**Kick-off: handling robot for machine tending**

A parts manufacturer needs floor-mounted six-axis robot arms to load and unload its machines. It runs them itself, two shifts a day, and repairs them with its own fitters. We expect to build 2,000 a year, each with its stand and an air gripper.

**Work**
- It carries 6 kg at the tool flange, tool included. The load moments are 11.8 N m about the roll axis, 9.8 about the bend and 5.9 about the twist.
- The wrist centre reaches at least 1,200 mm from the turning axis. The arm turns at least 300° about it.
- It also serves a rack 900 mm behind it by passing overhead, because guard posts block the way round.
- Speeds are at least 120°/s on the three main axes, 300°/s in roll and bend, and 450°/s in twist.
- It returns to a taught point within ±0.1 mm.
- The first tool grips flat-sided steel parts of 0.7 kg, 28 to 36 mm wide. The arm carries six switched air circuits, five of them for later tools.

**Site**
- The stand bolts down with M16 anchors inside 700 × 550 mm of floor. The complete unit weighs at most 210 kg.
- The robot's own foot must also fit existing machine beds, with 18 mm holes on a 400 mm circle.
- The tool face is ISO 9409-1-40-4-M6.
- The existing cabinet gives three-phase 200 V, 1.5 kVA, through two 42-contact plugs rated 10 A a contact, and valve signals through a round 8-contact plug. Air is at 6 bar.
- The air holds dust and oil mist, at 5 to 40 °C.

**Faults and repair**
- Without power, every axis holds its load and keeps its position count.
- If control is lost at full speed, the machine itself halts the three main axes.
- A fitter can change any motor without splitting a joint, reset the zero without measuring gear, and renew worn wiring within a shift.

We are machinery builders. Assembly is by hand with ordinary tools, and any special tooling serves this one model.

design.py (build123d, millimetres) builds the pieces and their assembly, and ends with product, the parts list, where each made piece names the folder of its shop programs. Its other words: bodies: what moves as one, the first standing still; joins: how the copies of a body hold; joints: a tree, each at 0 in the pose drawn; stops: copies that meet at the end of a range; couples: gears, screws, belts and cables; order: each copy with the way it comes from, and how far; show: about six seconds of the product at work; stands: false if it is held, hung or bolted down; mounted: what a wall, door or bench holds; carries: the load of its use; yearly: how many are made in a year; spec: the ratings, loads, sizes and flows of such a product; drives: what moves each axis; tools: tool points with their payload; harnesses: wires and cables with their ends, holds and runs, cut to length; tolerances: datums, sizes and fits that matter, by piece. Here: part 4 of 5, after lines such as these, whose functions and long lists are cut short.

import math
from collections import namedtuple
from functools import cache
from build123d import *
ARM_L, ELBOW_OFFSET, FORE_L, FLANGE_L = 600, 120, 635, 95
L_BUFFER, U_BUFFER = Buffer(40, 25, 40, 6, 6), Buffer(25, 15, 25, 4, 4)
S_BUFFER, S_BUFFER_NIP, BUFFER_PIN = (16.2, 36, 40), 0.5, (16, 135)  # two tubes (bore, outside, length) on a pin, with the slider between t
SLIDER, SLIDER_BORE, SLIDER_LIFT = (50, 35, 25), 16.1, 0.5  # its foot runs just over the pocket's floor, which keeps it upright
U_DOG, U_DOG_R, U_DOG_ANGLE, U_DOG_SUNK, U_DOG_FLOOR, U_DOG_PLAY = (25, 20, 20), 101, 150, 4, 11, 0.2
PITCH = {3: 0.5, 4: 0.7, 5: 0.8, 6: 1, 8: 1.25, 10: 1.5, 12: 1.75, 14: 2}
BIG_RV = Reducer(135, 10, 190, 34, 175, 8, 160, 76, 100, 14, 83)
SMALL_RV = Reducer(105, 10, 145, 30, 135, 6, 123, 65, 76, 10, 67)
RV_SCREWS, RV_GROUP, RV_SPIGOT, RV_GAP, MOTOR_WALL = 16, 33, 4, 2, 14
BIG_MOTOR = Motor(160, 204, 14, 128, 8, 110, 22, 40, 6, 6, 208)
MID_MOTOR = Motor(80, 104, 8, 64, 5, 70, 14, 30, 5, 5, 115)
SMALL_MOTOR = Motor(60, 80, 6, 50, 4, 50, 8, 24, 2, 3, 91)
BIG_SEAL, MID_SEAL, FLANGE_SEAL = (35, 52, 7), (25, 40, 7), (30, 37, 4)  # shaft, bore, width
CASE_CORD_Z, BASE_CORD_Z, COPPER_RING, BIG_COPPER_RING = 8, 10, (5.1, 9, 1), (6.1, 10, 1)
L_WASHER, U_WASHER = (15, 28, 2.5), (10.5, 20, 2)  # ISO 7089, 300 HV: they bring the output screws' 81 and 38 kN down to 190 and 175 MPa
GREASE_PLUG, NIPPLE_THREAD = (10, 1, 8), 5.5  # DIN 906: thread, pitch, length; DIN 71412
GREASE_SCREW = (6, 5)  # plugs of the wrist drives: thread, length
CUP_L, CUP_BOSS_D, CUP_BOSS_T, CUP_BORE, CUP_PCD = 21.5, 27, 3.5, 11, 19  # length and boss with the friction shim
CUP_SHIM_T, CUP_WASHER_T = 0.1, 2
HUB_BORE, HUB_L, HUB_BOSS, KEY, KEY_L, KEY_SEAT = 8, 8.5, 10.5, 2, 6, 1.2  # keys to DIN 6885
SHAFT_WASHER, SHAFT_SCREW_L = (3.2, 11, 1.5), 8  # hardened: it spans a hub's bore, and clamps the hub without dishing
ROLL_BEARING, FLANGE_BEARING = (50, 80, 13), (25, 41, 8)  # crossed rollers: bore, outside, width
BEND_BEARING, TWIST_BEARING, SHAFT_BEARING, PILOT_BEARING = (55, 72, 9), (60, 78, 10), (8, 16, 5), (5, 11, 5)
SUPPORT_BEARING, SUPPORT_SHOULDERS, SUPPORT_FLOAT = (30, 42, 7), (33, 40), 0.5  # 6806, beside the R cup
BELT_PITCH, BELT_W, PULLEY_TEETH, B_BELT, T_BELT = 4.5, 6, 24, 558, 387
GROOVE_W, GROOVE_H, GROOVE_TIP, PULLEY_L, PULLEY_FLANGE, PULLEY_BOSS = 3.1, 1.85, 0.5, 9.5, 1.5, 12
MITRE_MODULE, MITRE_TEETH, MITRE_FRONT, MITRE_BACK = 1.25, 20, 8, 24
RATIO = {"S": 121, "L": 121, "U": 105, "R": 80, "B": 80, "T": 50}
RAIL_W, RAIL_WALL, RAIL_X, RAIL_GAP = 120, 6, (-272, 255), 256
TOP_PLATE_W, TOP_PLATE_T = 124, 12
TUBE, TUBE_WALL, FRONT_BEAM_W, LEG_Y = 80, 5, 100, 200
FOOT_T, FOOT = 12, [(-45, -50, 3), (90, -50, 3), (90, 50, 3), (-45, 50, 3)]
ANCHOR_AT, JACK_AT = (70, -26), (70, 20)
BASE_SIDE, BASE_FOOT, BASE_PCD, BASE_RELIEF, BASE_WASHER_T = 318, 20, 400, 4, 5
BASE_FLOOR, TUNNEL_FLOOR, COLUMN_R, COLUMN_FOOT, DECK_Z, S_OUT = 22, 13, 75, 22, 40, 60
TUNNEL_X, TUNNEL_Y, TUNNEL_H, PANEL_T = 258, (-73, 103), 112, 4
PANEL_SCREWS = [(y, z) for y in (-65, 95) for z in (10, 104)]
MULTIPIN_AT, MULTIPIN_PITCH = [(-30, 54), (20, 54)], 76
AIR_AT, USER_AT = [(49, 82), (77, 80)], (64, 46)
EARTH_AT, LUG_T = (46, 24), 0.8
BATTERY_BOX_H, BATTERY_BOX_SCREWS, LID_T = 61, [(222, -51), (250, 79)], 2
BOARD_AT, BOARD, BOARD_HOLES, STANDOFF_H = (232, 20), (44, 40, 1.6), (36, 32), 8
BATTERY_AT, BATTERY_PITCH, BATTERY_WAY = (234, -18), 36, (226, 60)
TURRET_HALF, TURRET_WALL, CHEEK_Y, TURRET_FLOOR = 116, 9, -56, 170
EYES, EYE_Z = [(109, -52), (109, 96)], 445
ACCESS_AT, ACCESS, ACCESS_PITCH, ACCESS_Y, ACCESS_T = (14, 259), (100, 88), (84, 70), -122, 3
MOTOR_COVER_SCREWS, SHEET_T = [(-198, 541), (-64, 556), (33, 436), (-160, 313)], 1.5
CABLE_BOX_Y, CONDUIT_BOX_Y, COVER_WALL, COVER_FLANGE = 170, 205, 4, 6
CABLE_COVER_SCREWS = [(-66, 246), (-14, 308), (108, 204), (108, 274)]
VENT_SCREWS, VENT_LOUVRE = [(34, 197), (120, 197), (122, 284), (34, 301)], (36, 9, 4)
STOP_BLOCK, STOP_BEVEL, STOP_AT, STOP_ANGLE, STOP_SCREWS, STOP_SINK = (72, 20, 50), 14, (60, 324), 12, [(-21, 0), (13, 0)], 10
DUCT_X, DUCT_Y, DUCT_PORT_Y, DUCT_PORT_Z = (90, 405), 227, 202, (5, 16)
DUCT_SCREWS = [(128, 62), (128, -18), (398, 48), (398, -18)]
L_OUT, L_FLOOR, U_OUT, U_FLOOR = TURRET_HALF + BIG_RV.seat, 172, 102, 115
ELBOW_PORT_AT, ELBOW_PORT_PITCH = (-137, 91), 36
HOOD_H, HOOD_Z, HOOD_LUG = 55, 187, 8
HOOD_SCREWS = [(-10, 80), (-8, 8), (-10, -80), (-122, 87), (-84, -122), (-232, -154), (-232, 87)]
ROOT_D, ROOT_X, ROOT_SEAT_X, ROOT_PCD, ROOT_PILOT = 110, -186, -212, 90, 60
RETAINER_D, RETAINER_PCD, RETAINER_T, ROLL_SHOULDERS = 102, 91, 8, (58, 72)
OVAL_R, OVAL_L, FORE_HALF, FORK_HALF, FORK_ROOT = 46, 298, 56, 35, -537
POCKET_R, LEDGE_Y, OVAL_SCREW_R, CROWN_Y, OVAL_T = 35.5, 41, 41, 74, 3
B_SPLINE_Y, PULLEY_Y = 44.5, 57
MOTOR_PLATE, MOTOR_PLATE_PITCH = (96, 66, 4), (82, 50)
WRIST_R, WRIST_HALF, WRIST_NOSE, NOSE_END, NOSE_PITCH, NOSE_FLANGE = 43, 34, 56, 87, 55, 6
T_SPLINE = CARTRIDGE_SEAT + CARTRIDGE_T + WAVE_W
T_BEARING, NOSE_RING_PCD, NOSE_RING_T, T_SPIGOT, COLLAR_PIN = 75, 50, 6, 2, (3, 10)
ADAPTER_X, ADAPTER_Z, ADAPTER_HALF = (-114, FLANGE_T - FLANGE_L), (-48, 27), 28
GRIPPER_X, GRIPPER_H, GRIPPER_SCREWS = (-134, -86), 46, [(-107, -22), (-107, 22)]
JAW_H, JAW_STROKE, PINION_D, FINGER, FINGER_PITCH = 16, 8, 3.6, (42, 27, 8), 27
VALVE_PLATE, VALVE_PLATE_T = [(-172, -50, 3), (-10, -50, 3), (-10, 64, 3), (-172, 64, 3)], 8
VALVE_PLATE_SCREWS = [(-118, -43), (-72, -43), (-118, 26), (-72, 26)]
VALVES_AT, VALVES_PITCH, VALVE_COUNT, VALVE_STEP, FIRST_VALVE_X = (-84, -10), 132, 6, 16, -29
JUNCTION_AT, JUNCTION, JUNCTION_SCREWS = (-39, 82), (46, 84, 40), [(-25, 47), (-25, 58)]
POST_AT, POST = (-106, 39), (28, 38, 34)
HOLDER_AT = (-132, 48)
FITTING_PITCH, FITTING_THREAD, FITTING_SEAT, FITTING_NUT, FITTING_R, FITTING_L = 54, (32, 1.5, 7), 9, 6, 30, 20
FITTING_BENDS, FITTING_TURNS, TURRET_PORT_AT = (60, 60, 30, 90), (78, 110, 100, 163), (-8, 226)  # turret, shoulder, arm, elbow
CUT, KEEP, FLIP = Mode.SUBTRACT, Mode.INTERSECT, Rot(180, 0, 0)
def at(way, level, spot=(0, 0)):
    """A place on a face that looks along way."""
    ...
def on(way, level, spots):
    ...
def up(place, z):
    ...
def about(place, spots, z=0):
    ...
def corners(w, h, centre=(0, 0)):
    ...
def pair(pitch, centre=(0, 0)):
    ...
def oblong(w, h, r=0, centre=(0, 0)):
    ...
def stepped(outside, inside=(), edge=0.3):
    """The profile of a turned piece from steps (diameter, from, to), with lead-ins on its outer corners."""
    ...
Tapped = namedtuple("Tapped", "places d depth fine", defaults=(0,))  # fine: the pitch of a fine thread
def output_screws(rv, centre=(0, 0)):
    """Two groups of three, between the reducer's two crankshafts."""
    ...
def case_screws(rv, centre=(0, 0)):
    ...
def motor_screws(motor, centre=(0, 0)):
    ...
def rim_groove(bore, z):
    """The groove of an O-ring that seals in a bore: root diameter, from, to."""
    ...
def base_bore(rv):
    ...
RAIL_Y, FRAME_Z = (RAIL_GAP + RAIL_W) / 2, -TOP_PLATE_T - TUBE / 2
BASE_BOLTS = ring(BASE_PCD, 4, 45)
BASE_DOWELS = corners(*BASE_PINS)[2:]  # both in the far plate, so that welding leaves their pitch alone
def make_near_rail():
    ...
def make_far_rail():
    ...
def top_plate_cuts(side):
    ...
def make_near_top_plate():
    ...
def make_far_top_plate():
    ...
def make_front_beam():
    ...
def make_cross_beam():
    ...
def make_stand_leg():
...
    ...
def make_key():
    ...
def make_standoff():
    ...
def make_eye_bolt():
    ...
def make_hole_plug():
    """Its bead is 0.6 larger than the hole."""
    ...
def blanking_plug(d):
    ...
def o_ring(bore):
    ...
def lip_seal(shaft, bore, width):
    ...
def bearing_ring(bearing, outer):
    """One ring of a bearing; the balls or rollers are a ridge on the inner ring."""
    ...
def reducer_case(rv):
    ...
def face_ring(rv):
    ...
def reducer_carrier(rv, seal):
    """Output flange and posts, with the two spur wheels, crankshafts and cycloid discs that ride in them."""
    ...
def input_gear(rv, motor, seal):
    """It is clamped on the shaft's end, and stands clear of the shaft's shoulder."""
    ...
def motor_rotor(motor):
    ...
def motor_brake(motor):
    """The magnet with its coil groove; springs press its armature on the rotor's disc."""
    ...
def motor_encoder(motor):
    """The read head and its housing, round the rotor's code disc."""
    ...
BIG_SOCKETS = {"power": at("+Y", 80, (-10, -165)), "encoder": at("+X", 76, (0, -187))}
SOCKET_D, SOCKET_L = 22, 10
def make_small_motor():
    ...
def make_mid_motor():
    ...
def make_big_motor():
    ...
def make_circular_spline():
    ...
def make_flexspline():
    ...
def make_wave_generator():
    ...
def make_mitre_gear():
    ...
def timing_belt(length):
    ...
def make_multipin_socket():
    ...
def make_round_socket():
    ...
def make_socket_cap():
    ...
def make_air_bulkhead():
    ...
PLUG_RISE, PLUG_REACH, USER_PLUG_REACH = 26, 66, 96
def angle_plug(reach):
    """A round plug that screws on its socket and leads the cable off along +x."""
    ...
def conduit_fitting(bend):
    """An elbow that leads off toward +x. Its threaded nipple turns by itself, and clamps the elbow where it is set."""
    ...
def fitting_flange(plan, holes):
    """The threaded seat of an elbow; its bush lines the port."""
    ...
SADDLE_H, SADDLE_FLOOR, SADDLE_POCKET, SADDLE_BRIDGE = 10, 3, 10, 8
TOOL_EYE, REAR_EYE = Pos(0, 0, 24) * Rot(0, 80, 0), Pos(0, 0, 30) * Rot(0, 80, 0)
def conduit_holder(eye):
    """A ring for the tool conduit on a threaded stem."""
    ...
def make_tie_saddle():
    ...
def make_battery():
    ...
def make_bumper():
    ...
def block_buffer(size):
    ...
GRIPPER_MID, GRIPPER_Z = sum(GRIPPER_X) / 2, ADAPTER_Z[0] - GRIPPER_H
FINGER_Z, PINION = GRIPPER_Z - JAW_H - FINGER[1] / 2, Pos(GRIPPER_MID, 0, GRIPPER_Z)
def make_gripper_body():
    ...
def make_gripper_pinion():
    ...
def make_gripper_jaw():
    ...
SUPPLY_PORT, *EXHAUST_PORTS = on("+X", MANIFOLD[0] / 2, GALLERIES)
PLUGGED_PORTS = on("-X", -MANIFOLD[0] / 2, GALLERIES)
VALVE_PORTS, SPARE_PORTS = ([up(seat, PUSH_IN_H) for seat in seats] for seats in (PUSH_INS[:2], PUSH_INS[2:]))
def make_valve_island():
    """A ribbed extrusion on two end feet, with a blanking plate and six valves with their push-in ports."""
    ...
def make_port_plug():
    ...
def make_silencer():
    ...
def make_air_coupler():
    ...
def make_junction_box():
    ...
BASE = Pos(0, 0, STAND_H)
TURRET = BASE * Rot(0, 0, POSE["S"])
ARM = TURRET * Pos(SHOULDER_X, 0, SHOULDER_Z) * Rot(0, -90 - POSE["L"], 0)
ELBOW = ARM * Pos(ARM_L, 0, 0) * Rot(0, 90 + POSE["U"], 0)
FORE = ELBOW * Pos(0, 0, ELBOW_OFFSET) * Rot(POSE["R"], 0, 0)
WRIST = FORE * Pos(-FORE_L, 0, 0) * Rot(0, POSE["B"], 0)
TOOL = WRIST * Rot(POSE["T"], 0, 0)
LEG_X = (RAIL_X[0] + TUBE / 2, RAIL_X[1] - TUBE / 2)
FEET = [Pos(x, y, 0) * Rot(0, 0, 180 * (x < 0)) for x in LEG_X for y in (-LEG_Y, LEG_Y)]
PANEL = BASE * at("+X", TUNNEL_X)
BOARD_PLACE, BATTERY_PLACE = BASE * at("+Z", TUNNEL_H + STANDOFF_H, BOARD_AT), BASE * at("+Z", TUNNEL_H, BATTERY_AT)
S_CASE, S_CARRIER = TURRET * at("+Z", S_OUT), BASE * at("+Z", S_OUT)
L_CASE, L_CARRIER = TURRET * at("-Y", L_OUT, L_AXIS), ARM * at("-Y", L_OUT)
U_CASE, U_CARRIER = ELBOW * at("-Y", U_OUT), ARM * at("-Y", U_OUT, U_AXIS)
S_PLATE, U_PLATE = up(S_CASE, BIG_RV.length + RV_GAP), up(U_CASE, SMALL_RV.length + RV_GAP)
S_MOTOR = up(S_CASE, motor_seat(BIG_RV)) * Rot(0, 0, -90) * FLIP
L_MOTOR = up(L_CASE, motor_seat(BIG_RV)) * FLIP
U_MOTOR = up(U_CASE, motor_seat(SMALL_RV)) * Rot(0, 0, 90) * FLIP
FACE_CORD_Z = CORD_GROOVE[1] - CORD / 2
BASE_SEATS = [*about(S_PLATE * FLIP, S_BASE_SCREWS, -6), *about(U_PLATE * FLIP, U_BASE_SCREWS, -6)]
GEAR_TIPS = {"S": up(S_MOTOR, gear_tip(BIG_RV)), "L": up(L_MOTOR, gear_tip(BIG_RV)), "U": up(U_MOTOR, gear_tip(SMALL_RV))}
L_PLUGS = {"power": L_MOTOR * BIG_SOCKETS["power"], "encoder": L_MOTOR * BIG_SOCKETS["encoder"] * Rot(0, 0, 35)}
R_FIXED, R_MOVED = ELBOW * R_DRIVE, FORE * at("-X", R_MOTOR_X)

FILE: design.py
B_FIXED, B_MOVED = FORE * at("-Y", 0, B_AXIS), WRIST * at("-Y", 0)
CROSS_FIXED, CROSS_MOVED = FORE * at("+Y", 0, B_AXIS), WRIST * at("+Y", 0)
T_FIXED, T_MOVED = WRIST * at("-X", 0), TOOL * at("-X", 0)
T_GEAR = T_FIXED * Rot(0, 0, 180 / MITRE_TEETH)
R_MOTOR = R_FIXED * Rot(0, 0, 180)
B_MOTOR, T_MOTOR = FORE * at("-Y", -LEDGE_Y, (B_MOTOR_X, 0)), FORE * at("+Y", LEDGE_Y, (T_MOTOR_X, 0))
MOTOR_HUB = PULLEY_Y - LEDGE_Y
SHAFT_ENDS = {"R rotor": [up(R_MOTOR, MOTOR_HUB + HUB_L)], "B rotor": [up(B_MOTOR, MOTOR_HUB + PULLEY_L)], "T rotor": [up(T_MOTOR, MOTOR_HUB + PULLEY_L)],
              "B input": [up(B_FIXED, PULLEY_Y + PULLEY_L)], "T input": [up(CROSS_FIXED, MITRE_FRONT) * FLIP, up(CROSS_FIXED, PULLEY_Y + PULLEY_L)],
              "T gear": [up(T_GEAR, MITRE_FRONT) * FLIP, up(T_GEAR, T_HUB + HUB_L)]}
SHAFT_WASHERS = [place for ends in SHAFT_ENDS.values() for place in ends]
SHAFT_BEARINGS = [up(B_FIXED, OUTER_BEARING_Y), up(CROSS_FIXED, MITRE_BACK), up(CROSS_FIXED, OUTER_BEARING_Y), up(T_FIXED, MITRE_BACK), up(T_FIXED, T_HUB - SHAFT_BEARING[2])]
KEYS = [up(place, z) for place, shaft in ((B_FIXED, B_SHAFT), (CROSS_FIXED, T_INPUT_SHAFT), (T_GEAR, T_OUTPUT_SHAFT)) for z in shaft.keys]
SIDE_COVERS = [FORE * at("-Y", -FORE_HALF, (OVAL_MID, 0)), FORE * at("+Y", FORE_HALF, (OVAL_MID, 0))]
OVER = Rot(0, 180, 0)
CUPS = [up(R_MOVED, R_SPLINE) * OVER, up(B_MOVED, B_SPLINE_Y), up(T_MOVED, T_SPLINE) * OVER]
# Each motor's pulley is turned over, so that a flange guides the belt on either side.
PULLEYS = [SHAFT_ENDS["B rotor"][0] * OVER, up(B_FIXED, PULLEY_Y), SHAFT_ENDS["T rotor"][0] * OVER, up(CROSS_FIXED, PULLEY_Y)]
BELT_Y = PULLEY_Y + (PULLEY_L - BELT_W) / 2

UPRIGHT = Rot(0, 0, 180)  # turns a sheet on a +y face the right way up
HOOD, USER = ELBOW * SEAM, ELBOW * USER_PANEL
VALVE_DECK = up(HOOD, HOOD_H + VALVE_PLATE_T)
VALVES, JUNCTION_PLACE = VALVE_DECK * Pos(VALVES_AT), VALVE_DECK * Pos(JUNCTION_AT)
REAR_HOLDER, TOOL_HOLDER = VALVE_DECK * Pos(HOLDER_AT), TOOL * at("-X", ADAPTER_X[0], TOOL_HOLDER_AT) * Rot(0, 0, TOOL_HOLDER_TURN)
PORTS = [TURRET * TURRET_PORT, *(ARM * port for port in ARM_PORTS), ELBOW * ELBOW_PORT]
FITTINGS = [up(port, FITTING_SEAT) * Rot(0, 0, turn) for port, turn in zip(PORTS, FITTING_TURNS)]
S_BUFFERS = [BASE * up(S_STOP, side * (S_POCKET_Y + SLIDER[2] / 2) / 2 - S_BUFFER[2] / 2) for side in (-1, 1)]
BLOCK_BUFFERS = {"L": [TURRET * place for place in L_BUFFERS], "U": [ARM * place for place in U_BUFFERS]}
L_WASHERS, U_WASHERS = about(L_CARRIER * FLIP, output_screws(BIG_RV), L_FLOOR - L_OUT), about(U_CARRIER * FLIP, output_screws(SMALL_RV), U_FLOOR - U_OUT)
ROUND_SOCKETS = [(PANEL * Pos(USER_AT), PANEL_T), (USER * Pos(USER_SOCKET_AT), LID_T)]
BULKHEADS = [*((PANEL * Pos(spot), PANEL_T) for spot in AIR_AT), (USER * Pos(USER_AIR_AT), LID_T)]
USER_PLUG = up(ROUND_SOCKETS[1][0], LID_T + 14) * Rot(0, 0, -34)
JAWS = [TOOL, TOOL * Pos(2 * GRIPPER_MID, 0, 0) * UPRIGHT]
FINGERS = [jaw * at("+Y", ADAPTER_HALF - FINGER[2], (GRIPPER_MID, FINGER_Z)) for jaw in JAWS]
SADDLES = {  # the body that carries each, and its place
    "base": ("base", BASE * BASE_SADDLE),
    **{name: ("turret", TURRET * place) for name, place in zip(("skirt", "turret", "S fork", "L fork"), (TURRET_SADDLE, *FLOOR_SADDLES, L_SADDLE))},
    **{name: ("lower arm", ARM * place) for name, place in zip(("low duct", "high duct"), ARM_SADDLES)},
    **{name: ("elbow", ELBOW * place) for name, place in ELBOW_SADDLES.items()},
    **{name: ("forearm", R_MOVED * place) for name, place in zip(("drum", "lead-in"), R_DRUM_SADDLES)},
    "neck": ("forearm", FORE * NECK_SADDLE),
}
GREASE_PLUGS = [BASE * at("-Z", DECK_Z), ARM * ARM_GREASE[0], TURRET * S_GREASE, TURRET * L_GREASE]
GREASE_NIPPLES = [ELBOW * U_GREASE, ARM * ARM_GREASE[1]]  # the one in the arm is unscrewed to let the old grease out
GREASE_SCREWS = [*(ELBOW * port for port in R_GREASE), R_FIXED * R_VENT, R_MOVED * HUB_PLUG, *(WRIST * port for port in (*B_GREASE, MITRE_GREASE)),
                 *(T_FIXED * port for port in T_GREASE)]

# Screws: the body that carries them, thread, length, and the faces under their heads.
# All are of class 12.9 and are set with medium thread locker. The base, cup and L and U output screws have washers, and those are flat
SCREWS = {
    "base": ("base", 12, 40, about(BASE, BASE_BOLTS, BASE_FOOT + BASE_WASHER_T)),
    "panel": ("base", 4, 10, about(PANEL, PANEL_SCREWS, PANEL_T)),
    "multipins": ("base", 3, 8, about(PANEL, MULTIPIN_SCREWS, PANEL_T + 4)),
    "earth": ("base", 4, 5, [PANEL * at("-Z", -LUG_T, EARTH_AT)]),
    "battery box": ("base", 4, 70, about(BASE, BATTERY_BOX_SCREWS, TUNNEL_H + BATTERY_BOX_H + LID_T)),
    "board": ("base", 3, 6, about(BOARD_PLACE, corners(*BOARD_HOLES), BOARD[2])),
    "battery": ("base", 3, 8, about(BATTERY_PLACE, pair(BATTERY_PITCH), 2)),
    "S output": ("base", 14, 40, about(S_CARRIER * FLIP, output_screws(BIG_RV), S_OUT - DECK_Z)),
    "S case": ("turret", 8, 40, about(S_CASE * FLIP, case_screws(BIG_RV), -BIG_RV.nose)),
    "S motor base": ("turret", 5, 16, [up(seat, COPPER_RING[2]) for seat in BASE_SEATS[:4]]),
    "S motor": ("turret", 5, 16, about(S_MOTOR * FLIP, motor_screws(MID_MOTOR), MID_MOTOR.flange)),
    "S gear": ("S rotor", 5, 60, [up(GEAR_TIPS["S"], COPPER_RING[2])]),
    "L case": ("turret", 8, 40, about(L_CASE * FLIP, case_screws(BIG_RV), -BIG_RV.nose)),
    "L motor": ("turret", 8, 30, about(L_MOTOR * FLIP, motor_screws(BIG_MOTOR), BIG_MOTOR.flange)),
    "L gear": ("L rotor", 6, 50, [up(GEAR_TIPS["L"], BIG_COPPER_RING[2])]),
    "motor cover": ("turret", 5, 10, about(TURRET * at("-Y", CHEEK_Y), MOTOR_COVER_SCREWS, SHEET_T)),
    "access plate": ("turret", 4, 10, about(TURRET * at("-Y", ACCESS_Y), ACCESS_SCREWS, ACCESS_T)),
    "cable cover": ("turret", 5, 16, [TURRET * place for place in on("+Y", TURRET_HALF + COVER_FLANGE, CABLE_COVER_SCREWS)]),
    "vent plate": ("turret", 4, 8, [TURRET * place for place in on("+Y", CABLE_BOX_Y + SHEET_T, VENT_SCREWS)]),
    "stop block": ("turret", 6, 50, about(TURRET * STOP_SEAT, STOP_SCREWS, STOP_BLOCK[2] - STOP_SINK)),
    "switch seat": ("turret", 6, 10, [TURRET * place for place in SWITCH_SEATS]),
    "skirt": ("turret", 4, 8, [TURRET * place for place in SKIRT_SCREWS]),
    "cheek": ("turret", 5, 10, [TURRET * place for place in CHEEK_SCREWS]),
    "turret fitting": ("turret", 4, 12, about(PORTS[0], pair(FITTING_PITCH), 4)),
    "L output": ("lower arm", 14, 45, [up(place, L_WASHER[2]) for place in L_WASHERS]),
    "U output": ("lower arm", 10, 35, [up(place, U_WASHER[2]) for place in U_WASHERS]),
    "duct cover": ("lower arm", 4, 10, [ARM * place for place in on("+Y", DUCT_Y + LID_T, DUCT_SCREWS)]),
    "shoulder fitting": ("lower arm", 4, 12, about(PORTS[1], pair(FITTING_PITCH), 4)),
    "arm fitting": ("lower arm", 4, 12, about(PORTS[2], pair(FITTING_PITCH), 4)),
    "arm earth": ("lower arm", 4, 8, [up(ARM * ARM_EARTH, LUG_T)]),
    "bumper": ("lower arm", 4, 10, about(ARM * BUMPER, pair(12), 4)),
    "U case": ("elbow", 6, 30, about(U_CASE * FLIP, case_screws(SMALL_RV), -SMALL_RV.nose)),
    "U motor base": ("elbow", 5, 16, [up(seat, COPPER_RING[2]) for seat in BASE_SEATS[4:]]),
    "U motor": ("elbow", 5, 16, about(U_MOTOR * FLIP, motor_screws(MID_MOTOR), MID_MOTOR.flange)),
    "U gear": ("U rotor", 5, 50, [up(GEAR_TIPS["U"], COPPER_RING[2])]),
    "U dog": ("elbow", 8, 30, [up(ELBOW * U_DOG_SEAT, U_DOG_FLOOR)]),
    "rim": ("elbow", 5, 8, [ELBOW * RIM_SCREW]),
    "U motor cover": ("elbow", 4, 16, about(ELBOW * DISH, DISH_SCREWS, DISH_T)),
    "elbow fitting": ("elbow", 4, 12, about(PORTS[3], ELBOW_PORT_SCREWS, 4)),
    "elbow cover": ("elbow", 4, 16, about(HOOD, HOOD_SCREWS, HOOD_LUG)),
    "user plate": ("elbow", 4, 8, about(USER, USER_PLATE_SCREWS, LID_T)),
    "R motor": ("elbow", 4, 16, about(R_MOTOR * FLIP, motor_screws(SMALL_MOTOR), SMALL_MOTOR.flange)),
    "R spline": ("elbow", 3, 40, about(R_FIXED, SPLINE_SCREWS, R_CASE_END)),
    "R retainer": ("elbow", 4, 16, about(R_FIXED, RETAINER_SCREWS, R_FRONT + RETAINER_T)),
    "valve plate": ("elbow", 5, 16, about(VALVE_DECK, VALVE_PLATE_SCREWS)),
    "valves": ("elbow", 5, 12, about(VALVE_DECK, VALVES_SCREWS, 5)),
    "junction box": ("elbow", 4, 16, [HOOD * place for place in on("-Z", HOOD_H, JUNCTION_SCREWS)]),
    "post": ("elbow", 4, 40, about(HOOD * POST_PLACE, POST_SCREWS, POST[2])),
    "R cup": ("forearm", 3, 12, about(CUPS[0], CUP_SCREWS, CUP_BOSS_T + CUP_WASHER_T - CUP_L)),
    "R hub": ("forearm", 5, 50, about(R_MOVED, R_SHAFT_SCREWS, R_ROOT + 3)),
    "forearm": ("forearm", 6, 35, about(FORE * at("-X", ROOT_SEAT_X), ROOT_SCREWS)),
    "B sleeve": ("forearm", 3, 12, about(B_FIXED, SLEEVE_SCREWS, SLEEVE_TOP)),
    "T sleeve": ("forearm", 3, 12, about(CROSS_FIXED, SLEEVE_SCREWS, SLEEVE_TOP)),
    "B cap": ("forearm", 3, 16, about(B_FIXED, SPLINE_SCREWS, CAP_Y + CAP_T)),
    "B motor": ("forearm", 4, 10, about(B_MOTOR * FLIP, motor_screws(SMALL_MOTOR), SMALL_MOTOR.flange)),
    "T motor": ("forearm", 4, 10, about(T_MOTOR * FLIP, motor_screws(SMALL_MOTOR), SMALL_MOTOR.flange)),
    "B plate": ("forearm", 4, 10, about(B_MOTOR, corners(*MOTOR_PLATE_PITCH), MOTOR_PLATE[2])),
    "T plate": ("forearm", 4, 10, about(T_MOTOR, corners(*MOTOR_PLATE_PITCH), MOTOR_PLATE[2])),
    "near cover": ("forearm", 4, 10, about(SIDE_COVERS[0], OVAL_SCREWS, OVAL_T)),
    "far cover": ("forearm", 4, 10, about(SIDE_COVERS[1], OVAL_SCREWS, OVAL_T)),
    "B cup": ("wrist", 3, 12, about(CUPS[1], CUP_SCREWS, CUP_BOSS_T + CUP_WASHER_T - CUP_L)),
    "T spline": ("wrist", 3, 16, about(T_FIXED, T_SPLINE_SCREWS, T_SPLINE)),
    "nose": ("wrist", 4, 16, about(T_FIXED, NOSE_SCREWS, WRIST_NOSE + NOSE_FLANGE)),
    "nose ring": ("wrist", 3, 12, about(T_FIXED * FLIP, NOSE_RING_SCREWS, -NOSE_RING_Z)),
    "T cup": ("tool", 3, 16, about(CUPS[2], CUP_SCREWS, CUP_BOSS_T + CUP_WASHER_T - CUP_L)),
    "adapter": ("tool", 6, 25, about(T_MOVED, FLANGE_SCREWS, -ADAPTER_X[0])),
    "gripper": ("tool", 4, 80, about(TOOL, GRIPPER_SCREWS, ADAPTER_Z[1] - 5)),
    "far finger": ("far jaw", 4, 10, about(FINGERS[0], pair(FINGER_PITCH), FINGER[2] - 4)),
    "near finger": ("near jaw", 4, 10, about(FINGERS[1], pair(FINGER_PITCH), FINGER[2] - 4)),
    **{f"{axis} buffer {n}": (body, size.screw, length, [up(place, size.floor)])
       for axis, body, size, length in (("L", "turret", L_BUFFER, 16), ("U", "lower arm", U_BUFFER, 12)) for n, place in enumerate(BLOCK_BUFFERS[axis], 1)},
}
SCREW_SIZES = sorted({row[1:3] for row in SCREWS.values()})


def placed(places, piece):
    return [place * piece for place in places]


def screws(d, length):
    return placed([place for _, *size, places in SCREWS.values() if size == [d, length] for place in places], cap_screw(d, length))


def screw_names(key):
    _, d, length, _ = SCREWS[key]
    owners = [name for name, (_, *size, places) in SCREWS.items() if size == [d, length] for _ in places]
    return [f"Screw M{d}x{length}-{k + 1}" for k, name in enumerate(owners) if name == key]


if __name__ == "__main__":
    big_case, big_carrier = reducer_case(BIG_RV), reducer_carrier(BIG_RV, BIG_SEAL)
    spline, flexspline, generator = make_circular_spline(), make_flexspline(), make_wave_generator()
    assembly = Compound(children=[
        BASE * Pos(0, -RAIL_Y, FRAME_Z) * make_near_rail(),  # Near rail-1
        BASE * Pos(0, RAIL_Y, FRAME_Z) * make_far_rail(),  # Far rail-1

        BASE * Pos(0, -RAIL_Y, -TOP_PLATE_T) * make_near_top_plate(),  # Near top plate-1
        BASE * Pos(0, RAIL_Y, -TOP_PLATE_T) * make_far_top_plate(),  # Far top plate-1
        BASE * at("+Y", -RAIL_GAP / 2, (RAIL_X[0] + FRONT_BEAM_W / 2, FRAME_Z)) * make_front_beam(),  # Front beam-1
        BASE * at("+Y", -RAIL_GAP / 2, (LEG_X[1], FRAME_Z)) * make_cross_beam(),  # Cross beam-1
        *placed([up(foot, FOOT_T) for foot in FEET], make_stand_leg()),  # Stand leg
        *placed(FEET, make_stand_foot()),  # Stand foot
        *placed([foot * Pos(*JACK_AT, 80) for foot in FEET], make_jack_bolt()),  # Jack bolt
        BASE * make_base(),  # Base-1
        *placed(about(BASE, BASE_BOLTS, BASE_FOOT), plain_ring(13, 35, BASE_WASHER_T)),  # Base washer
        *placed(about(BASE, BASE_DOWELS, -TOP_PLATE_T), dowel(10, 24)),  # Base dowel
        PANEL * make_connector_plate(),  # Connector plate-1
        *placed(about(PANEL, MULTIPIN_AT, PANEL_T), make_multipin_socket()),  # Multipin socket
        *placed([up(*seat) for seat in ROUND_SOCKETS], make_round_socket()),  # Round socket
        up(ROUND_SOCKETS[0][0], PANEL_T + 14) * make_socket_cap(),  # Socket cap-1
        *placed([place * FLIP for place, _ in ROUND_SOCKETS], panel_nut(SOCKET_D, 25)),  # Socket nut
        *placed([up(*seat) for seat in BULKHEADS], make_air_bulkhead()),  # Air bulkhead
        *placed([place * FLIP for place, _ in BULKHEADS], panel_nut(12, 15)),  # Bulkhead nut
        up(BULKHEADS[1][0], PANEL_T + 28) * blanking_plug(6),  # Union blank-1
        *placed(about(BASE, BOARD_SCREWS, TUNNEL_H), make_standoff()),  # Standoff
        BOARD_PLACE * make_battery_board(),  # Battery board-1
        BATTERY_PLACE * make_battery(),  # Battery-1
        up(BASE, TUNNEL_H) * make_battery_box(),  # Battery box-1
        up(BASE, TUNNEL_H + BATTERY_BOX_H) * make_battery_lid(),  # Battery lid-1
        *placed([place for _, place in SADDLES.values()], make_tie_saddle()),  # Tie saddle
        *placed([up(place, SADDLE_FLOOR) for _, place in SADDLES.values()], make_saddle_screw()),  # Saddle screw
        BASE * up(S_STOP, -BUFFER_PIN[1] / 2) * dowel(*BUFFER_PIN),  # Buffer pin-1
        BASE * PIN_LOCK * screw_plug(6, 8),  # Set screw-1
        BASE * up(S_STOP, SLIDER[2] / 2) * Rot(0, 0, -90) * SLIDER_EYE.inverse() * make_s_slider(),  # S slider-1
        *placed(S_BUFFERS, turned_piece(stepped([(S_BUFFER[1], 0, S_BUFFER[2])], [(S_BUFFER[0], 0, S_BUFFER[2])], 2))),  # Buffer
        *placed(BLOCK_BUFFERS["L"], block_buffer(L_BUFFER)),  # L buffer
        *placed(BLOCK_BUFFERS["U"], block_buffer(U_BUFFER)),  # U buffer
        *placed([S_CASE, L_CASE], big_case),  # Main reducer case
        *placed([S_CARRIER, L_CARRIER], big_carrier),  # Main reducer carrier
        *placed([up(carrier, FACE_CORD_Z) for carrier in (S_CARRIER, L_CARRIER)], face_ring(BIG_RV)),  # Main O-ring
        *placed([up(case, BIG_RV.seat + CASE_CORD_Z) for case in (S_CASE, L_CASE)], o_ring(rim_groove(BIG_RV.body_d, 0)[0])),  # Main bore O-ring
        up(S_PLATE, BASE_CORD_Z) * o_ring(rim_groove(base_bore(BIG_RV), 0)[0]),  # S base O-ring-1
        *placed([*BASE_SEATS, GEAR_TIPS["S"], GEAR_TIPS["U"]], plain_ring(*COPPER_RING)),  # Sealing ring
        GEAR_TIPS["L"] * plain_ring(*BIG_COPPER_RING),  # Big sealing ring-1
        S_MOTOR * input_gear(BIG_RV, MID_MOTOR, MID_SEAL),  # S input gear-1
        S_PLATE * make_s_motor_base(),  # S motor base-1
        *placed([S_MOTOR, U_MOTOR], make_mid_motor()),  # Mid motor
        *placed([S_MOTOR, U_MOTOR], motor_rotor(MID_MOTOR)),  # Mid rotor
        *placed([S_MOTOR, U_MOTOR], motor_brake(MID_MOTOR)),  # Mid brake
        *placed([S_MOTOR, U_MOTOR], motor_encoder(MID_MOTOR)),  # Mid encoder
        *placed([up(motor, MOTOR_WALL - MID_SEAL[2]) for motor in (S_MOTOR, U_MOTOR)], lip_seal(*MID_SEAL)),  # Mid seal
        TURRET * make_turret(),  # Turret-1
        *placed(about(TURRET, EYES, EYE_Z), make_eye_bolt()),  # Eye bolt
        TURRET * at("-Y", ACCESS_Y) * make_access_plate(),  # Access plate-1
        TURRET * at("-Y", CHEEK_Y) * make_motor_cover(),  # Motor cover-1
        TURRET * make_cable_cover(),  # Cable cover-1
        TURRET * at("+Y", CABLE_BOX_Y) * UPRIGHT * make_vent_plate(),  # Vent plate-1
        TURRET * STOP_SEAT * make_stop_block(),  # Stop block-1
        L_MOTOR * make_big_motor(),  # Big motor-1
        L_MOTOR * motor_rotor(BIG_MOTOR),  # Big rotor-1
        L_MOTOR * motor_brake(BIG_MOTOR),  # Big brake-1
        L_MOTOR * motor_encoder(BIG_MOTOR),  # Big encoder-1
        L_MOTOR * input_gear(BIG_RV, BIG_MOTOR, BIG_SEAL),  # L input gear-1
        up(L_MOTOR, MOTOR_WALL - BIG_SEAL[2]) * lip_seal(*BIG_SEAL),  # Big seal-1
        *placed(L_PLUGS.values(), angle_plug(PLUG_REACH)),  # Motor plug
        ARM * make_lower_arm(),  # Lower arm-1
        *placed(L_WASHERS, plain_ring(*L_WASHER)),  # L washer
        *placed(U_WASHERS, plain_ring(*U_WASHER)),  # U washer
        ARM * at("+Y", DUCT_Y) * UPRIGHT * make_duct_cover(),  # Duct cover-1
        ARM * BUMPER * make_bumper(),  # Bumper-1
        *placed(PORTS[:3], fitting_flange(oblong(FITTING_PITCH + 12, 44, 14), pair(FITTING_PITCH))),  # Fitting flange
        PORTS[3] * fitting_flange(oblong(ELBOW_PORT_PITCH + 12, ELBOW_PORT_PITCH + 12, 6), ELBOW_PORT_SCREWS),  # Square flange-1
        *placed(FITTINGS[:2], conduit_fitting(FITTING_BENDS[0])),  # Conduit fitting
        FITTINGS[2] * conduit_fitting(FITTING_BENDS[2]),  # Arm fitting-1
        FITTINGS[3] * conduit_fitting(FITTING_BENDS[3]),  # Elbow fitting-1
        *placed(GREASE_PLUGS, screw_plug(GREASE_PLUG[0], GREASE_PLUG[2])),  # Grease plug
        *placed(GREASE_SCREWS, screw_plug(*GREASE_SCREW)),  # Small grease plug
        *placed(GREASE_NIPPLES, make_grease_nipple()),  # Grease nipple
        ELBOW * U_DRAIN * screw_plug(GREASE_PLUG[0], GREASE_PLUG[2]),  # Drain plug-1
        U_CASE * reducer_case(SMALL_RV),  # U reducer case-1
        U_CARRIER * reducer_carrier(SMALL_RV, MID_SEAL),  # U reducer carrier-1
        up(U_CARRIER, FACE_CORD_Z) * face_ring(SMALL_RV),  # U O-ring-1
        up(U_CASE, SMALL_RV.seat + CASE_CORD_Z) * o_ring(rim_groove(SMALL_RV.body_d, 0)[0]),  # U bore O-ring-1
        up(U_PLATE, BASE_CORD_Z) * o_ring(rim_groove(base_bore(SMALL_RV), 0)[0]),  # U base O-ring-1
        U_MOTOR * input_gear(SMALL_RV, MID_MOTOR, MID_SEAL),  # U input gear-1
        U_PLATE * make_u_motor_base(),  # U motor base-1
        ELBOW * make_elbow_housing(),  # Elbow housing-1
        ELBOW * U_DOG_SEAT * make_u_dog(),  # U dog-1
        ELBOW * DISH * make_u_motor_cover(),  # U motor cover-1
        ELBOW * REAR_PLUG * make_hole_plug(),  # Hole plug-1
        HOOD * make_elbow_cover(),  # Elbow cover-1
        USER * make_user_plate(),  # User plate-1
        USER_PLUG * angle_plug(USER_PLUG_REACH),  # User plug-1
        R_FIXED * make_r_gear_case(),  # R gear case-1
        *placed([R_MOTOR, B_MOTOR, T_MOTOR], make_small_motor()),  # Small motor
        *placed([R_MOTOR, B_MOTOR, T_MOTOR], motor_rotor(SMALL_MOTOR)),  # Small rotor
        *placed([R_MOTOR, B_MOTOR, T_MOTOR], motor_brake(SMALL_MOTOR)),  # Small brake
        *placed([R_MOTOR, B_MOTOR, T_MOTOR], motor_encoder(SMALL_MOTOR)),  # Small encoder
        *placed([up(R_FIXED, R_SPLINE) * OVER, up(B_FIXED, B_SPLINE_Y)], spline),  # Circular spline
        *placed(CUPS[:2], flexspline),  # Flexspline
        *placed([up(cup, -CUP_L) for cup in CUPS], cup_ring(CUP_SHIM_T)),  # Friction shim
        *placed([up(cup, CUP_BOSS_T - CUP_L) for cup in CUPS], make_cup_washer()),  # Cup washer
        *placed([up(R_MOTOR, R_SPLINE) * OVER, up(B_FIXED, B_SPLINE_Y)], generator),  # Wave generator
        R_MOVED * make_r_shaft(),  # R shaft-1
        up(R_FIXED, R_SUPPORT) * bearing_ring(SUPPORT_BEARING, True),  # Support bearing outer ring-1
        up(R_MOVED, R_SUPPORT) * bearing_ring(SUPPORT_BEARING, False),  # Support bearing inner ring-1
        up(R_FIXED, R_BEARING) * bearing_ring(ROLL_BEARING, True),  # Roll bearing outer ring-1
        up(R_MOVED, R_BEARING) * bearing_ring(ROLL_BEARING, False),  # Roll bearing inner ring-1
        R_FIXED * make_r_retainer(),  # R retainer-1
        R_MOVED * make_r_hub(),  # R hub-1
        FORE * make_forearm(),  # Forearm-1
        *placed(SIDE_COVERS, make_side_cover()),  # Side cover
        *placed([B_MOTOR, T_MOTOR], make_motor_plate()),  # Motor plate
        *placed(PULLEYS, make_pulley()),  # Pulley
        up(B_FIXED, BELT_Y) * timing_belt(B_BELT),  # B belt-1
        up(CROSS_FIXED, BELT_Y) * timing_belt(T_BELT),  # T belt-1
        B_FIXED * make_b_sleeve(),  # B sleeve-1
        B_FIXED * make_b_bearing_cap(),  # B bearing cap-1
        B_FIXED * make_b_shaft(),  # B shaft-1
        up(B_MOVED, WRIST_HALF - BEND_BEARING[2]) * bearing_ring(BEND_BEARING, True),  # Near bearing outer ring-1
        up(B_FIXED, WRIST_HALF - BEND_BEARING[2]) * bearing_ring(BEND_BEARING, False),  # Near bearing inner ring-1
        up(CROSS_MOVED, MITRE_BACK) * bearing_ring(TWIST_BEARING, True),  # Far bearing outer ring-1
        up(CROSS_FIXED, MITRE_BACK) * bearing_ring(TWIST_BEARING, False),  # Far bearing inner ring-1
        up(B_MOVED, B_CUP_Y - 3) * bearing_ring(PILOT_BEARING, True),  # Pilot bearing outer ring-1
        up(B_FIXED, B_CUP_Y - 3) * bearing_ring(PILOT_BEARING, False),  # Pilot bearing inner ring-1
        *placed(SHAFT_BEARINGS, bearing_ring(SHAFT_BEARING, True)),  # Shaft bearing outer ring
        *placed(SHAFT_BEARINGS, bearing_ring(SHAFT_BEARING, False)),  # Shaft bearing inner ring
        *placed(KEYS, make_key()),  # Key
        *placed(SHAFT_WASHERS, plain_ring(*SHAFT_WASHER)),  # Shaft washer
        *placed([up(place, SHAFT_WASHER[2]) for place in SHAFT_WASHERS], make_shaft_screw()),  # Shaft screw
        CROSS_FIXED * make_t_sleeve(),  # T sleeve-1
        up(CROSS_FIXED, LEDGE_Y) * make_wrist_shim(),  # Wrist shim-1
        CROSS_FIXED * make_t_input_shaft(),  # T input shaft-1
        *placed([CROSS_FIXED, T_GEAR], make_mitre_gear()),  # Mitre gear
        WRIST * make_wrist_body(),  # Wrist body-1
        T_FIXED * make_t_cartridge(),  # T cartridge-1
        T_GEAR * make_t_output_shaft(),  # T output shaft-1
        up(T_FIXED, T_SPLINE) * OVER * spline,  # T circular spline-1
        CUPS[2] * flexspline,  # T flexspline-1
        up(T_GEAR, T_SPLINE) * OVER * generator,  # T wave generator-1
        T_FIXED * make_wrist_nose(),  # Wrist nose-1
        T_FIXED * make_nose_ring(),  # Nose ring-1
        up(T_FIXED, T_BEARING) * bearing_ring(FLANGE_BEARING, True),  # Flange bearing outer ring-1
        up(T_MOVED, T_BEARING) * bearing_ring(FLANGE_BEARING, False),  # Flange bearing inner ring-1
        up(T_FIXED, NOSE_END) * FLIP * lip_seal(*FLANGE_SEAL),  # Flange seal-1
        T_MOVED * make_t_collar(),  # T collar-1
        *placed([T_MOVED * Pos(*pin, T_CUP + 0.3) for pin in COLLAR_PINS], dowel(*COLLAR_PIN)),  # Collar dowel
        T_MOVED * make_tool_flange(),  # Tool flange-1
        T_MOVED * Pos(*FLANGE_PIN, FLANGE_L - 6) * dowel(6, 12),  # Flange dowel-1
        TOOL * make_gripper_adapter(),  # Gripper adapter-1
        TOOL * make_gripper_body(),  # Gripper body-1
        TOOL * PINION * make_gripper_pinion(),  # Gripper pinion-1
        JAWS[0] * make_gripper_jaw(),  # Far jaw-1
        JAWS[1] * make_gripper_jaw(),  # Near jaw-1
        *placed(FINGERS, make_finger()),  # Finger
        TOOL_HOLDER * conduit_holder(TOOL_EYE),  # Tool conduit holder-1
        up(HOOD, HOOD_H) * make_valve_plate(),  # Valve plate-1
        VALVES * make_valve_island(),  # Valve island-1
        *placed([VALVES * port for port in PLUGGED_PORTS], make_port_plug()),  # Port plug
        *placed([VALVES * port for port in SPARE_PORTS], blanking_plug(4)),  # Valve blank
        VALVES * SUPPLY_PORT * make_air_coupler(),  # Air coupler-1
        *placed([VALVES * port for port in EXHAUST_PORTS], make_silencer()),  # Silencer
        JUNCTION_PLACE * make_junction_box(),  # Junction box-1
        REAR_HOLDER * conduit_holder(REAR_EYE),  # Rear conduit holder-1
        HOOD * POST_PLACE * make_conduit_post(),  # Conduit post-1
        *screws(3, 6),  # Screw M3x6
        *screws(3, 8),  # Screw M3x8
        *screws(3, 12),  # Screw M3x12
        *screws(3, 16),  # Screw M3x16
        *screws(3, 40),  # Screw M3x40
        *screws(4, 5),  # Screw M4x5
        *screws(4, 8),  # Screw M4x8
        *screws(4, 10),  # Screw M4x10
        *screws(4, 12),  # Screw M4x12
        *screws(4, 16),  # Screw M4x16
        *screws(4, 40),  # Screw M4x40
        *screws(4, 70),  # Screw M4x70
        *screws(4, 80),  # Screw M4x80
        *screws(5, 8),  # Screw M5x8
        *screws(5, 10),  # Screw M5x10
        *screws(5, 12),  # Screw M5x12
        *screws(5, 16),  # Screw M5x16
        *screws(5, 50),  # Screw M5x50
        *screws(5, 60),  # Screw M5x60
        *screws(6, 10),  # Screw M6x10
        *screws(6, 16),  # Screw M6x16
        *screws(6, 25),  # Screw M6x25
        *screws(6, 30),  # Screw M6x30
        *screws(6, 35),  # Screw M6x35
        *screws(6, 50),  # Screw M6x50
        *screws(8, 30),  # Screw M8x30
        *screws(8, 40),  # Screw M8x40
        *screws(10, 35),  # Screw M10x35
        *screws(12, 40),  # Screw M12x40
        *screws(14, 40),  # Screw M14x40
        *screws(14, 45),  # Screw M14x45
    ])


# ================================================================ the product
BLUE, STAND_BLUE = "#2a5599 paint", "#27364d paint"
CAST, IRON, ALU, STEEL, SHEET, C45 = "aluminium A356", "cast iron", "aluminium 6061-T6", "mild steel S235", "steel DC01", "steel C45"
MADE = {
    "Near rail": (STEEL, STAND_BLUE), "Far rail": (STEEL, STAND_BLUE), "Cross beam": (STEEL, STAND_BLUE), "Stand leg": (STEEL, STAND_BLUE), "Stand foot": (STEEL, STAND_BLUE),
    "Base": (IRON, BLUE), "Connector plate": (STEEL, "#6f6238 zinc steel"), "Battery box": (CAST, BLUE), "Battery lid": (SHEET, BLUE), "Battery board": ("FR4", "green plastic"),
    "Turret": (CAST, BLUE), "Access plate": (STEEL, BLUE), "Motor cover": (SHEET, BLUE), "Cable cover": (CAST, BLUE), "Vent plate": (SHEET, BLUE),
    "Stop block": (STEEL, "blackened steel"), "S motor base": (ALU, "aluminium"), "U motor base": (ALU, "aluminium"),
    "Lower arm": (CAST, BLUE), "Duct cover": (SHEET, BLUE),
    "Elbow housing": (CAST, BLUE), "Elbow cover": (CAST, BLUE), "User plate": (SHEET, BLUE),
    "R gear case": (ALU, "aluminium"), "R shaft": (C45, "steel"), "R retainer": (STEEL, "zinc steel"), "R hub": ("aluminium 7075-T6", BLUE),
    "Forearm": (CAST, BLUE), "Side cover": ("aluminium A380", BLUE), "Motor plate": (STEEL, "zinc steel"), "Pulley": ("aluminium 7075-T6", "aluminium"),
    "B sleeve": (C45, "steel"), "T sleeve": ("aluminium 7075-T6", "aluminium"), "B bearing cap": (ALU, "aluminium"),
    "B shaft": (C45, "steel"), "T input shaft": (C45, "steel"), "T output shaft": (C45, "steel"),
    "Wrist body": (CAST, BLUE), "T cartridge": (ALU, "aluminium"), "Wrist nose": (ALU, "#3f4a52 paint"), "Nose ring": (STEEL, "zinc steel"),
    "Cup washer": (STEEL, "zinc steel"), "T collar": (C45, "steel"), "Tool flange": (C45, "blackened steel"),
    "Gripper adapter": (ALU, "#7d786c aluminium"), "Finger": (C45, "blackened steel"), "Valve plate": (ALU, "aluminium"), "Conduit post": (ALU, BLUE),
    "U motor cover": (CAST, BLUE), "Wrist shim": (SHEET, "steel"), "S slider": (C45, "blackened steel"), "U dog": (C45, "blackened steel"),
    "Front beam": (STEEL, STAND_BLUE), "Near top plate": (STEEL, STAND_BLUE), "Far top plate": (STEEL, STAND_BLUE),
}

MACHINED = {
    "Near top plate": top_plate_cuts(-1), "Far top plate": top_plate_cuts(1), "Stand foot": FOOT_CUTS, "Base": BASE_CUTS, "Connector plate": PANEL_CUTS, "Turret": TURRET_CUTS,
    "Cable cover": CABLE_COVER_CUTS, "S motor base": S_BASE_CUTS, "U motor base": U_BASE_CUTS, "Lower arm": ARM_CUTS,
    "Elbow housing": ELBOW_CUTS, "Elbow cover": HOOD_CUTS, "R gear case": R_CASE_CUTS, "R shaft": R_SHAFT_CUTS, "R hub": R_HUB_CUTS, "Forearm": FOREARM_CUTS,
    "Motor plate": MOTOR_PLATE_CUTS, "B sleeve": B_SLEEVE_CUTS, "B shaft": shaft_cuts(B_SHAFT), "T input shaft": shaft_cuts(T_INPUT_SHAFT),
    "T output shaft": shaft_cuts(T_OUTPUT_SHAFT), "Wrist body": WRIST_CUTS, "Wrist nose": NOSE_CUTS, "Tool flange": TOOL_FLANGE_CUTS,
    "Gripper adapter": ADAPTER_CUTS, "Valve plate": VALVE_PLATE_CUTS,
}


def spot(place, x=0, y=0, z=0):
    return [round(c, 3) for c in (place * Pos(x, y, z)).position]


def way(place, x=0, y=0, z=1):
    return [round(c, 6) for c in ((place * Pos(x, y, z)).position - place.position).normalized()]


def thread(d, low, high, place=Location(), male=False, pitch=None):
    return {"male": male, "d": d, "pitch": pitch or PITCH[d], "from": spot(place, z=high), "to": spot(place, z=low)}


def made(name):
    material, finish = MADE[name]
    threads = [thread(cut.d, -cut.depth, 0, place, pitch=cut.fine) for cut in MACHINED.get(name, ()) if isinstance(cut, Tapped) for place in cut.places]
    return {"folder": name.lower().replace(" ", "_"), "material": material, "finish": finish, **({"threads": threads} if threads else {})}


def bought(name, grams, finish="steel", material="steel", threads=(), **more):
    return {"bought": name, "grams": grams, "finish": finish, "material": material, **({"threads": list(threads)} if threads else {}), **more}


def motor_pieces(size, motor, name, stator, rotor, brake, encoder, sockets=()):
    name = f"AC servo motor 200 V {name}, with 24 V holding brake and absolute encoder"
    return {f"{size} motor": bought(name, stator, "#1e1e1e paint", threads=[thread(SOCKET_D, -SOCKET_L, 0, place, True, 1) for place in sockets]),
            f"{size} rotor": bought(name, rotor, threads=[thread(motor.end_screw, motor.shaft_l - 13, motor.shaft_l)]),
            f"{size} brake": bought(name, brake, "zinc steel"), f"{size} encoder": bought(name, encoder, "green plastic", "PC")}


def reducer_pieces(size, rv, name, case, carrier):
    return {f"{size} reducer case": bought(name, case, "grey steel"),
            f"{size} reducer carrier": bought(name, carrier, threads=[thread(rv.out_screw, 0, 24, Pos(p)) for p in output_screws(rv)])}


def wave_pieces(names, ratio, rated):
    return {piece: bought(f"strain wave reducer, cup component set 17 with keyed cam, {ratio} to 1, {rated} N m", grams) for piece, grams in zip(names, (75, 30, 45))}


def bearing_pieces(piece, name, grams):
    return {f"{piece} bearing outer ring": bought(name, 0.55 * grams), f"{piece} bearing inner ring": bought(name, 0.45 * grams)}


MAIN_REDUCER = "two-stage cycloidal reducer size 40 with main bearings, oil seal and input gear, 121 to 1, 412 N m"
U_REDUCER = "two-stage cycloidal reducer size 20 with main bearings, oil seal and input gear, 105 to 1, 167 N m"
PIECES = {
    **{name: made(name) for name in MADE},
    **{f"Screw M{d}x{length}": {"bought": f"ISO4762 M{d}x{length}", "finish": "blackened steel"} for d, length in SCREW_SIZES},
    **motor_pieces("Big", BIG_MOTOR, "1.2 kW 3.8 N m, oil-sealed shaft", 7700, 2900, 900, 200, BIG_SOCKETS.values()),
    **motor_pieces("Mid", MID_MOTOR, "500 W 1.6 N m, oil-sealed shaft", 2200, 700, 150, 50),
    **motor_pieces("Small", SMALL_MOTOR, "100 W 0.32 N m, oil-sealed shaft", 610, 210, 55, 25),
    **reducer_pieces("Main", BIG_RV, MAIN_REDUCER, 3500, 5800),
    **reducer_pieces("U", SMALL_RV, U_REDUCER, 1700, 3000),
    "S input gear": bought(MAIN_REDUCER, 170), "L input gear": bought(MAIN_REDUCER, 270), "U input gear": bought(U_REDUCER, 130),
    **wave_pieces(("Circular spline", "Flexspline", "Wave generator"), RATIO["R"], 22),
    **wave_pieces(("T circular spline", "T flexspline", "T wave generator"), RATIO["T"], 16),
    **bearing_pieces("Roll", "crossed roller bearing 50 x 80 x 13, sealed on both sides, split outer ring with grease groove, 20.9 kN", 270),
    **bearing_pieces("Flange", "crossed roller bearing 25 x 41 x 8, split outer ring, 3.83 kN", 50),
    **bearing_pieces("Near", "sealed thin section ball bearing 6811, 55 x 72 x 9", 83),
    **bearing_pieces("Far", "sealed thin section ball bearing 6812, 60 x 78 x 10", 104),
    **bearing_pieces("Support", "thin section ball bearing 6806, 30 x 42 x 7, with contact seals", 24),
    **bearing_pieces("Shaft", "sealed ball bearing 8 x 16 x 5", 4),
    **bearing_pieces("Pilot", "sealed ball bearing 5 x 11 x 5", 2),
    "Big seal": bought("rotary shaft seal 35 x 52 x 7, type A, nbr", 16, "black rubber", "rubber NBR"),
    "Mid seal": bought("rotary shaft seal 25 x 40 x 7, type A, nbr", 11, "black rubber", "rubber NBR"),
    "Flange seal": bought("rotary shaft seal 30 x 37 x 4, nbr", 3, "black rubber", "rubber NBR"),
    "Main O-ring": bought("O-ring 83 x 2, NBR", 1.5, "black rubber", "rubber NBR"),
    "U O-ring": bought("O-ring 67 x 2, NBR", 1.2, "black rubber", "rubber NBR"),
    "Main bore O-ring": bought("O-ring 157 x 2, NBR", 1.9, "black rubber", "rubber NBR"),
    "U bore O-ring": bought("O-ring 120 x 2, NBR", 1.5, "black rubber", "rubber NBR"),
    "S base O-ring": bought("O-ring 154 x 2, NBR", 1.9, "black rubber", "rubber NBR"),
    "U base O-ring": bought("O-ring 117 x 2, NBR", 1.5, "black rubber", "rubber NBR"),
    "Sealing ring": bought("flat sealing ring DIN 7603 5 x 9 x 1, copper, for M5", 0.4, "copper", "copper"),
    "Big sealing ring": bought("flat sealing ring DIN 7603 6 x 10 x 1, copper, for M6", 0.45, "copper", "copper"),
    "Friction shim": bought("diamond-coated friction shim 0.1 thick for a size 17 cup, friction 0.5", 0.3),
    "Mitre gear": bought("hardened bevel gear, mitre, module 1.25, 20 teeth, bore 8 with keyway", 27),
    "B belt": bought("timing belt round-tooth 4.5 mm, S4.5M, 6 wide, endless, 558 long, 124 teeth", 9, "black rubber", "rubber", flexible=True),
    "T belt": bought("timing belt round-tooth 4.5 mm, S4.5M, 6 wide, endless, 387 long, 86 teeth", 6, "black rubber", "rubber", flexible=True),
    "Key": bought("parallel key DIN6885 A 2 x 2 x 6", 0.2),
    "Shaft washer": bought("thick hardened washer for M3, 3.2 x 11 x 1.5, 45 HRC", 1),
    "Shaft screw": {"bought": f"ISO7380 M3x{SHAFT_SCREW_L}", "finish": "blackened steel"},
    "Base washer": bought("heavy hardened washer DIN6340 for M12, 13 x 35 x 5", 32, "blackened steel"),
    "Jack bolt": {"bought": "ISO4017 M12x80", "finish": "blackened steel"},
    "L washer": {"bought": "ISO7089 M14", "finish": "blackened steel"},
    "U washer": {"bought": "ISO7089 M10", "finish": "blackened steel"},
    "Base dowel": {"bought": "ISO2338 10x24"},
    "Collar dowel": bought("hardened dowel pin ISO8734 3 x 10", 0.55),
    "Saddle screw": {"bought": "ISO7380 M5x10", "finish": "blackened steel"},
    "Set screw": {"bought": "ISO4026 M6x8", "finish": "blackened steel"},
    "Buffer pin": bought("hardened and ground shaft 16 h6, cut to 135", 212),
    "Buffer": bought("polyurethane buffer tube 16 x 36 x 40, 95 Shore A", 39, "black rubber", "TPU"),
    "L buffer": bought("polyurethane buffer block 40 x 25 x 40 with steel inlay, 95 Shore A", 58, "black rubber", "TPU"),
    "U buffer": bought("polyurethane buffer block 25 x 15 x 25 with steel inlay, 95 Shore A", 13, "black rubber", "TPU"),
    "Flange dowel": {"bought": "ISO2338 6x12"},
    "Eye bolt": bought("lifting eye JIS B1168 M10, 150 kg", 60, "#4b4f58 steel", threads=[thread(10, -18, 0, male=True)]),
    "Grease plug": bought("taper screw plug DIN906 M10x1, steel, hexagon socket 5", 4, "blackened steel",
                          threads=[thread(GREASE_PLUG[0], -GREASE_PLUG[2], 0, male=True, pitch=GREASE_PLUG[1])]),
    "Drain plug": bought("taper screw plug DIN906 M10x1, steel, hexagon socket 5", 4, BLUE, threads=[thread(GREASE_PLUG[0], -GREASE_PLUG[2], 0, male=True, pitch=GREASE_PLUG[1])]),
    "Grease nipple": bought("grease nipple M10x1, DIN 71412 A, straight", 6.1, "zinc steel", threads=[thread(GREASE_PLUG[0], -NIPPLE_THREAD, 0, male=True, pitch=GREASE_PLUG[1])]),
    "Small grease plug": bought("screw plug M6 x 5 with thread sealant, steel, hexagon socket 3", 0.8, "blackened steel", threads=[thread(GREASE_SCREW[0], -GREASE_SCREW[1], 0, male=True)]),
    "Standoff": bought("hexagon standoff M3 x 8, male and female", 1.6, "brass", "brass", [thread(3, -6, 0, male=True), thread(3, 2, STANDOFF_H)]),
    "Battery": bought("lithium battery pack 3.6 V 8 Ah in a screw-down holder, with lead", 75, "black plastic", "ABS"),
    "Tie saddle": bought("screw-down cable tie saddle for M5", 3, "white plastic", "PA6"),
    "Hole plug": bought("push-in hole plug 20", 4, BLUE, "rubber NBR"),
    "Bumper": bought("polyurethane stop pad 32 x 18 x 7 with steel inlay", 12, "black plastic", "TPU"),
    "Union blank": bought("blanking plug for a 6 mm push-in fitting", 0.5, "black plastic", "PA6"),
    "Valve blank": bought("blanking plug for a 4 mm push-in fitting", 0.3, "black plastic", "PA6"),
    "Multipin socket": bought("heavy-duty panel connector, 42 crimp contacts, 250 V 10 A", 130, "aluminium", "aluminium"),
    "Round socket": bought("circular panel connector M22, 8 crimp contacts", 30, "#2f3128 paint", "aluminium",
                           [thread(SOCKET_D, -14, 0, male=True, pitch=1), thread(SOCKET_D, 3, 14, male=True, pitch=1)]),
    "Socket cap": bought("screw-on dust cap M22 x 1", 6, "black plastic", "PA6", [thread(SOCKET_D, -SOCKET_L, 0, pitch=1)]),
    "Socket nut": bought("panel nut M22 x 1", 5, "zinc steel", threads=[thread(SOCKET_D, 0, 4, pitch=1)]),
    "Air bulkhead": bought("bulkhead push-in fitting M12 x 1 for 6 mm hose", 28, "nickel", "brass", [thread(12, -12, 0, male=True, pitch=1)]),
    "Bulkhead nut": bought("panel nut M12 x 1", 3, "zinc steel", threads=[thread(12, 0, 4, pitch=1)]),
    "Motor plug": bought("angled circular plug M22 with cable clamp, 8 contacts, 250 V 28 A", 85, "#3b3b32 paint", "aluminium", [thread(SOCKET_D, -SOCKET_L, 0, pitch=1)]),
    "User plug": bought("angled circular plug M22 with clamp and boot, 8 contacts", 95, "#3b3b2c paint", "aluminium", [thread(SOCKET_D, -SOCKET_L, 0, pitch=1)]),
    **{name: bought(f"{bend} degree swivel elbow fitting M32 x 1.5 for corrugated conduit 25", grams, "black plastic", "PA6",
                    [thread(FITTING_THREAD[0], -FITTING_THREAD[2], 0, male=True, pitch=FITTING_THREAD[1])])
       for name, bend, grams in zip(("Conduit fitting", "Arm fitting", "Elbow fitting"), FITTING_BENDS[1:], (27, 21, 32))},
    **{name: bought(f"{holes}-hole flange M32 x 1.5 for a conduit fitting", 12, "black plastic", "PA6",
                    [thread(FITTING_THREAD[0], FITTING_SEAT - FITTING_THREAD[2], FITTING_SEAT, pitch=FITTING_THREAD[1])])
       for name, holes in (("Fitting flange", "two"), ("Square flange", "four"))},
    "Tool conduit holder": bought("short angled holder for corrugated conduit 16, stud M5", 9, "black plastic", "PA6", [thread(5, -7, 0, male=True)]),
    "Rear conduit holder": bought("angled holder for corrugated conduit 16, stud M5", 9, "black plastic", "PA6", [thread(5, -7, 0, male=True)]),
    "Valve island": bought("manifold with six 5/2 solenoid valves, 24 V 1 W, 7 bar, push-in ports for 4 mm hose", 1100, "#3a3a3d paint", "aluminium",
                           [thread(10, -9, 0, port, pitch=1) for port in (SUPPLY_PORT, *EXHAUST_PORTS, *PLUGGED_PORTS)]),
    "Port plug": bought("screw plug DIN908 M10x1, hexagon socket 5", 8, "nickel", "brass", [thread(10, -7, 0, male=True, pitch=1)]),
    "Silencer": bought("sintered exhaust silencer M10 x 1", 4, "black plastic", "PA6", [thread(10, -7, 0, male=True, pitch=1)]),
    "Air coupler": bought("swivel tee M10 x 1 with hose socket and self-closing quick coupling", 85, "nickel", "brass", [thread(10, -8, 0, male=True, pitch=1)]),
    "Junction box": bought("junction box 84 x 46 x 40 with terminals and two cable glands", 160, "#8b877c plastic", "ABS",
                           [thread(4, 0, 10, Pos(x - JUNCTION_AT[0], y - JUNCTION_AT[1], 0)) for x, y in JUNCTION_SCREWS]),
    "Gripper body": bought(GRIPPER := "pneumatic parallel gripper, air cylinder with rack and pinion set, 8 mm a jaw, 140 N for both jaws at 6 bar", 330, "#8d8a76 aluminium", "aluminium",
                           [thread(4, -12, 0, place) for place in on("+Z", ADAPTER_Z[0], GRIPPER_SCREWS)]),
    "Gripper pinion": bought(GRIPPER, 1),
    **{jaw: bought(GRIPPER, 110, "#8d8a76 steel", threads=[thread(4, 12, 20, place) for place in on("+Y", 0, pair(FINGER_PITCH, (GRIPPER_MID, FINGER_Z)))])
       for jaw in ("Far jaw", "Near jaw")},
}


def copies(piece, *numbers):
    return [f"{piece}-{n}" for n in numbers]


def motor_parts(size, n):
    return [f"{size} {part}-{n}" for part in ("motor", "rotor", "brake", "encoder")]


def first(*pieces):
    return [f"{piece}-1" for piece in pieces]


VALVE_BLANKS, SIX = copies("Valve blank", *range(1, len(SPARE_PORTS) + 1)), range(1, 7)
PORT_FLANGES, PORT_FITTINGS = [*copies("Fitting flange", 1, 2, 3), "Square flange-1"], [*copies("Conduit fitting", 1, 2), "Arm fitting-1", "Elbow fitting-1"]
SADDLE_NAMES = {name: f"Tie saddle-{n}" for n, name in enumerate(SADDLES, 1)}
SADDLE_SCREWS = {name: f"Saddle screw-{n}" for n, name in enumerate(SADDLES, 1)}
GEAR_RINGS = {"S": "Sealing ring-9", "L": "Big sealing ring-1", "U": "Sealing ring-10"}  # under the end screws: they shut the gears' bores against the grease
BODIES = {
    "base": first("Base"),
    "turret": [*first("Turret", "S motor base", "S base O-ring", "Mid motor", "Mid seal", "Big motor", "Big seal", "Access plate", "Motor cover", "Cable cover", "Vent plate",
                      "Stop block", "Fitting flange", "Conduit fitting"), *copies("Main reducer case", 1, 2), *copies("Eye bolt", 1, 2), *copies("Motor plug", 1, 2),
               *copies("Main bore O-ring", 1, 2), *copies("Sealing ring", 1, 2, 3, 4), *copies("Grease plug", 3, 4), *copies("L buffer", 1, 2)],
    "lower arm": [*first("Lower arm", "Duct cover", "Bumper", "U reducer carrier", "U O-ring"), "Main reducer carrier-2", "Main O-ring-2",
                  *copies("Fitting flange", 2, 3), "Conduit fitting-2", "Arm fitting-1", "Grease plug-2", "Grease nipple-2",
                  *copies("U buffer", 1, 2), *copies("L washer", *SIX), *copies("U washer", *SIX)],
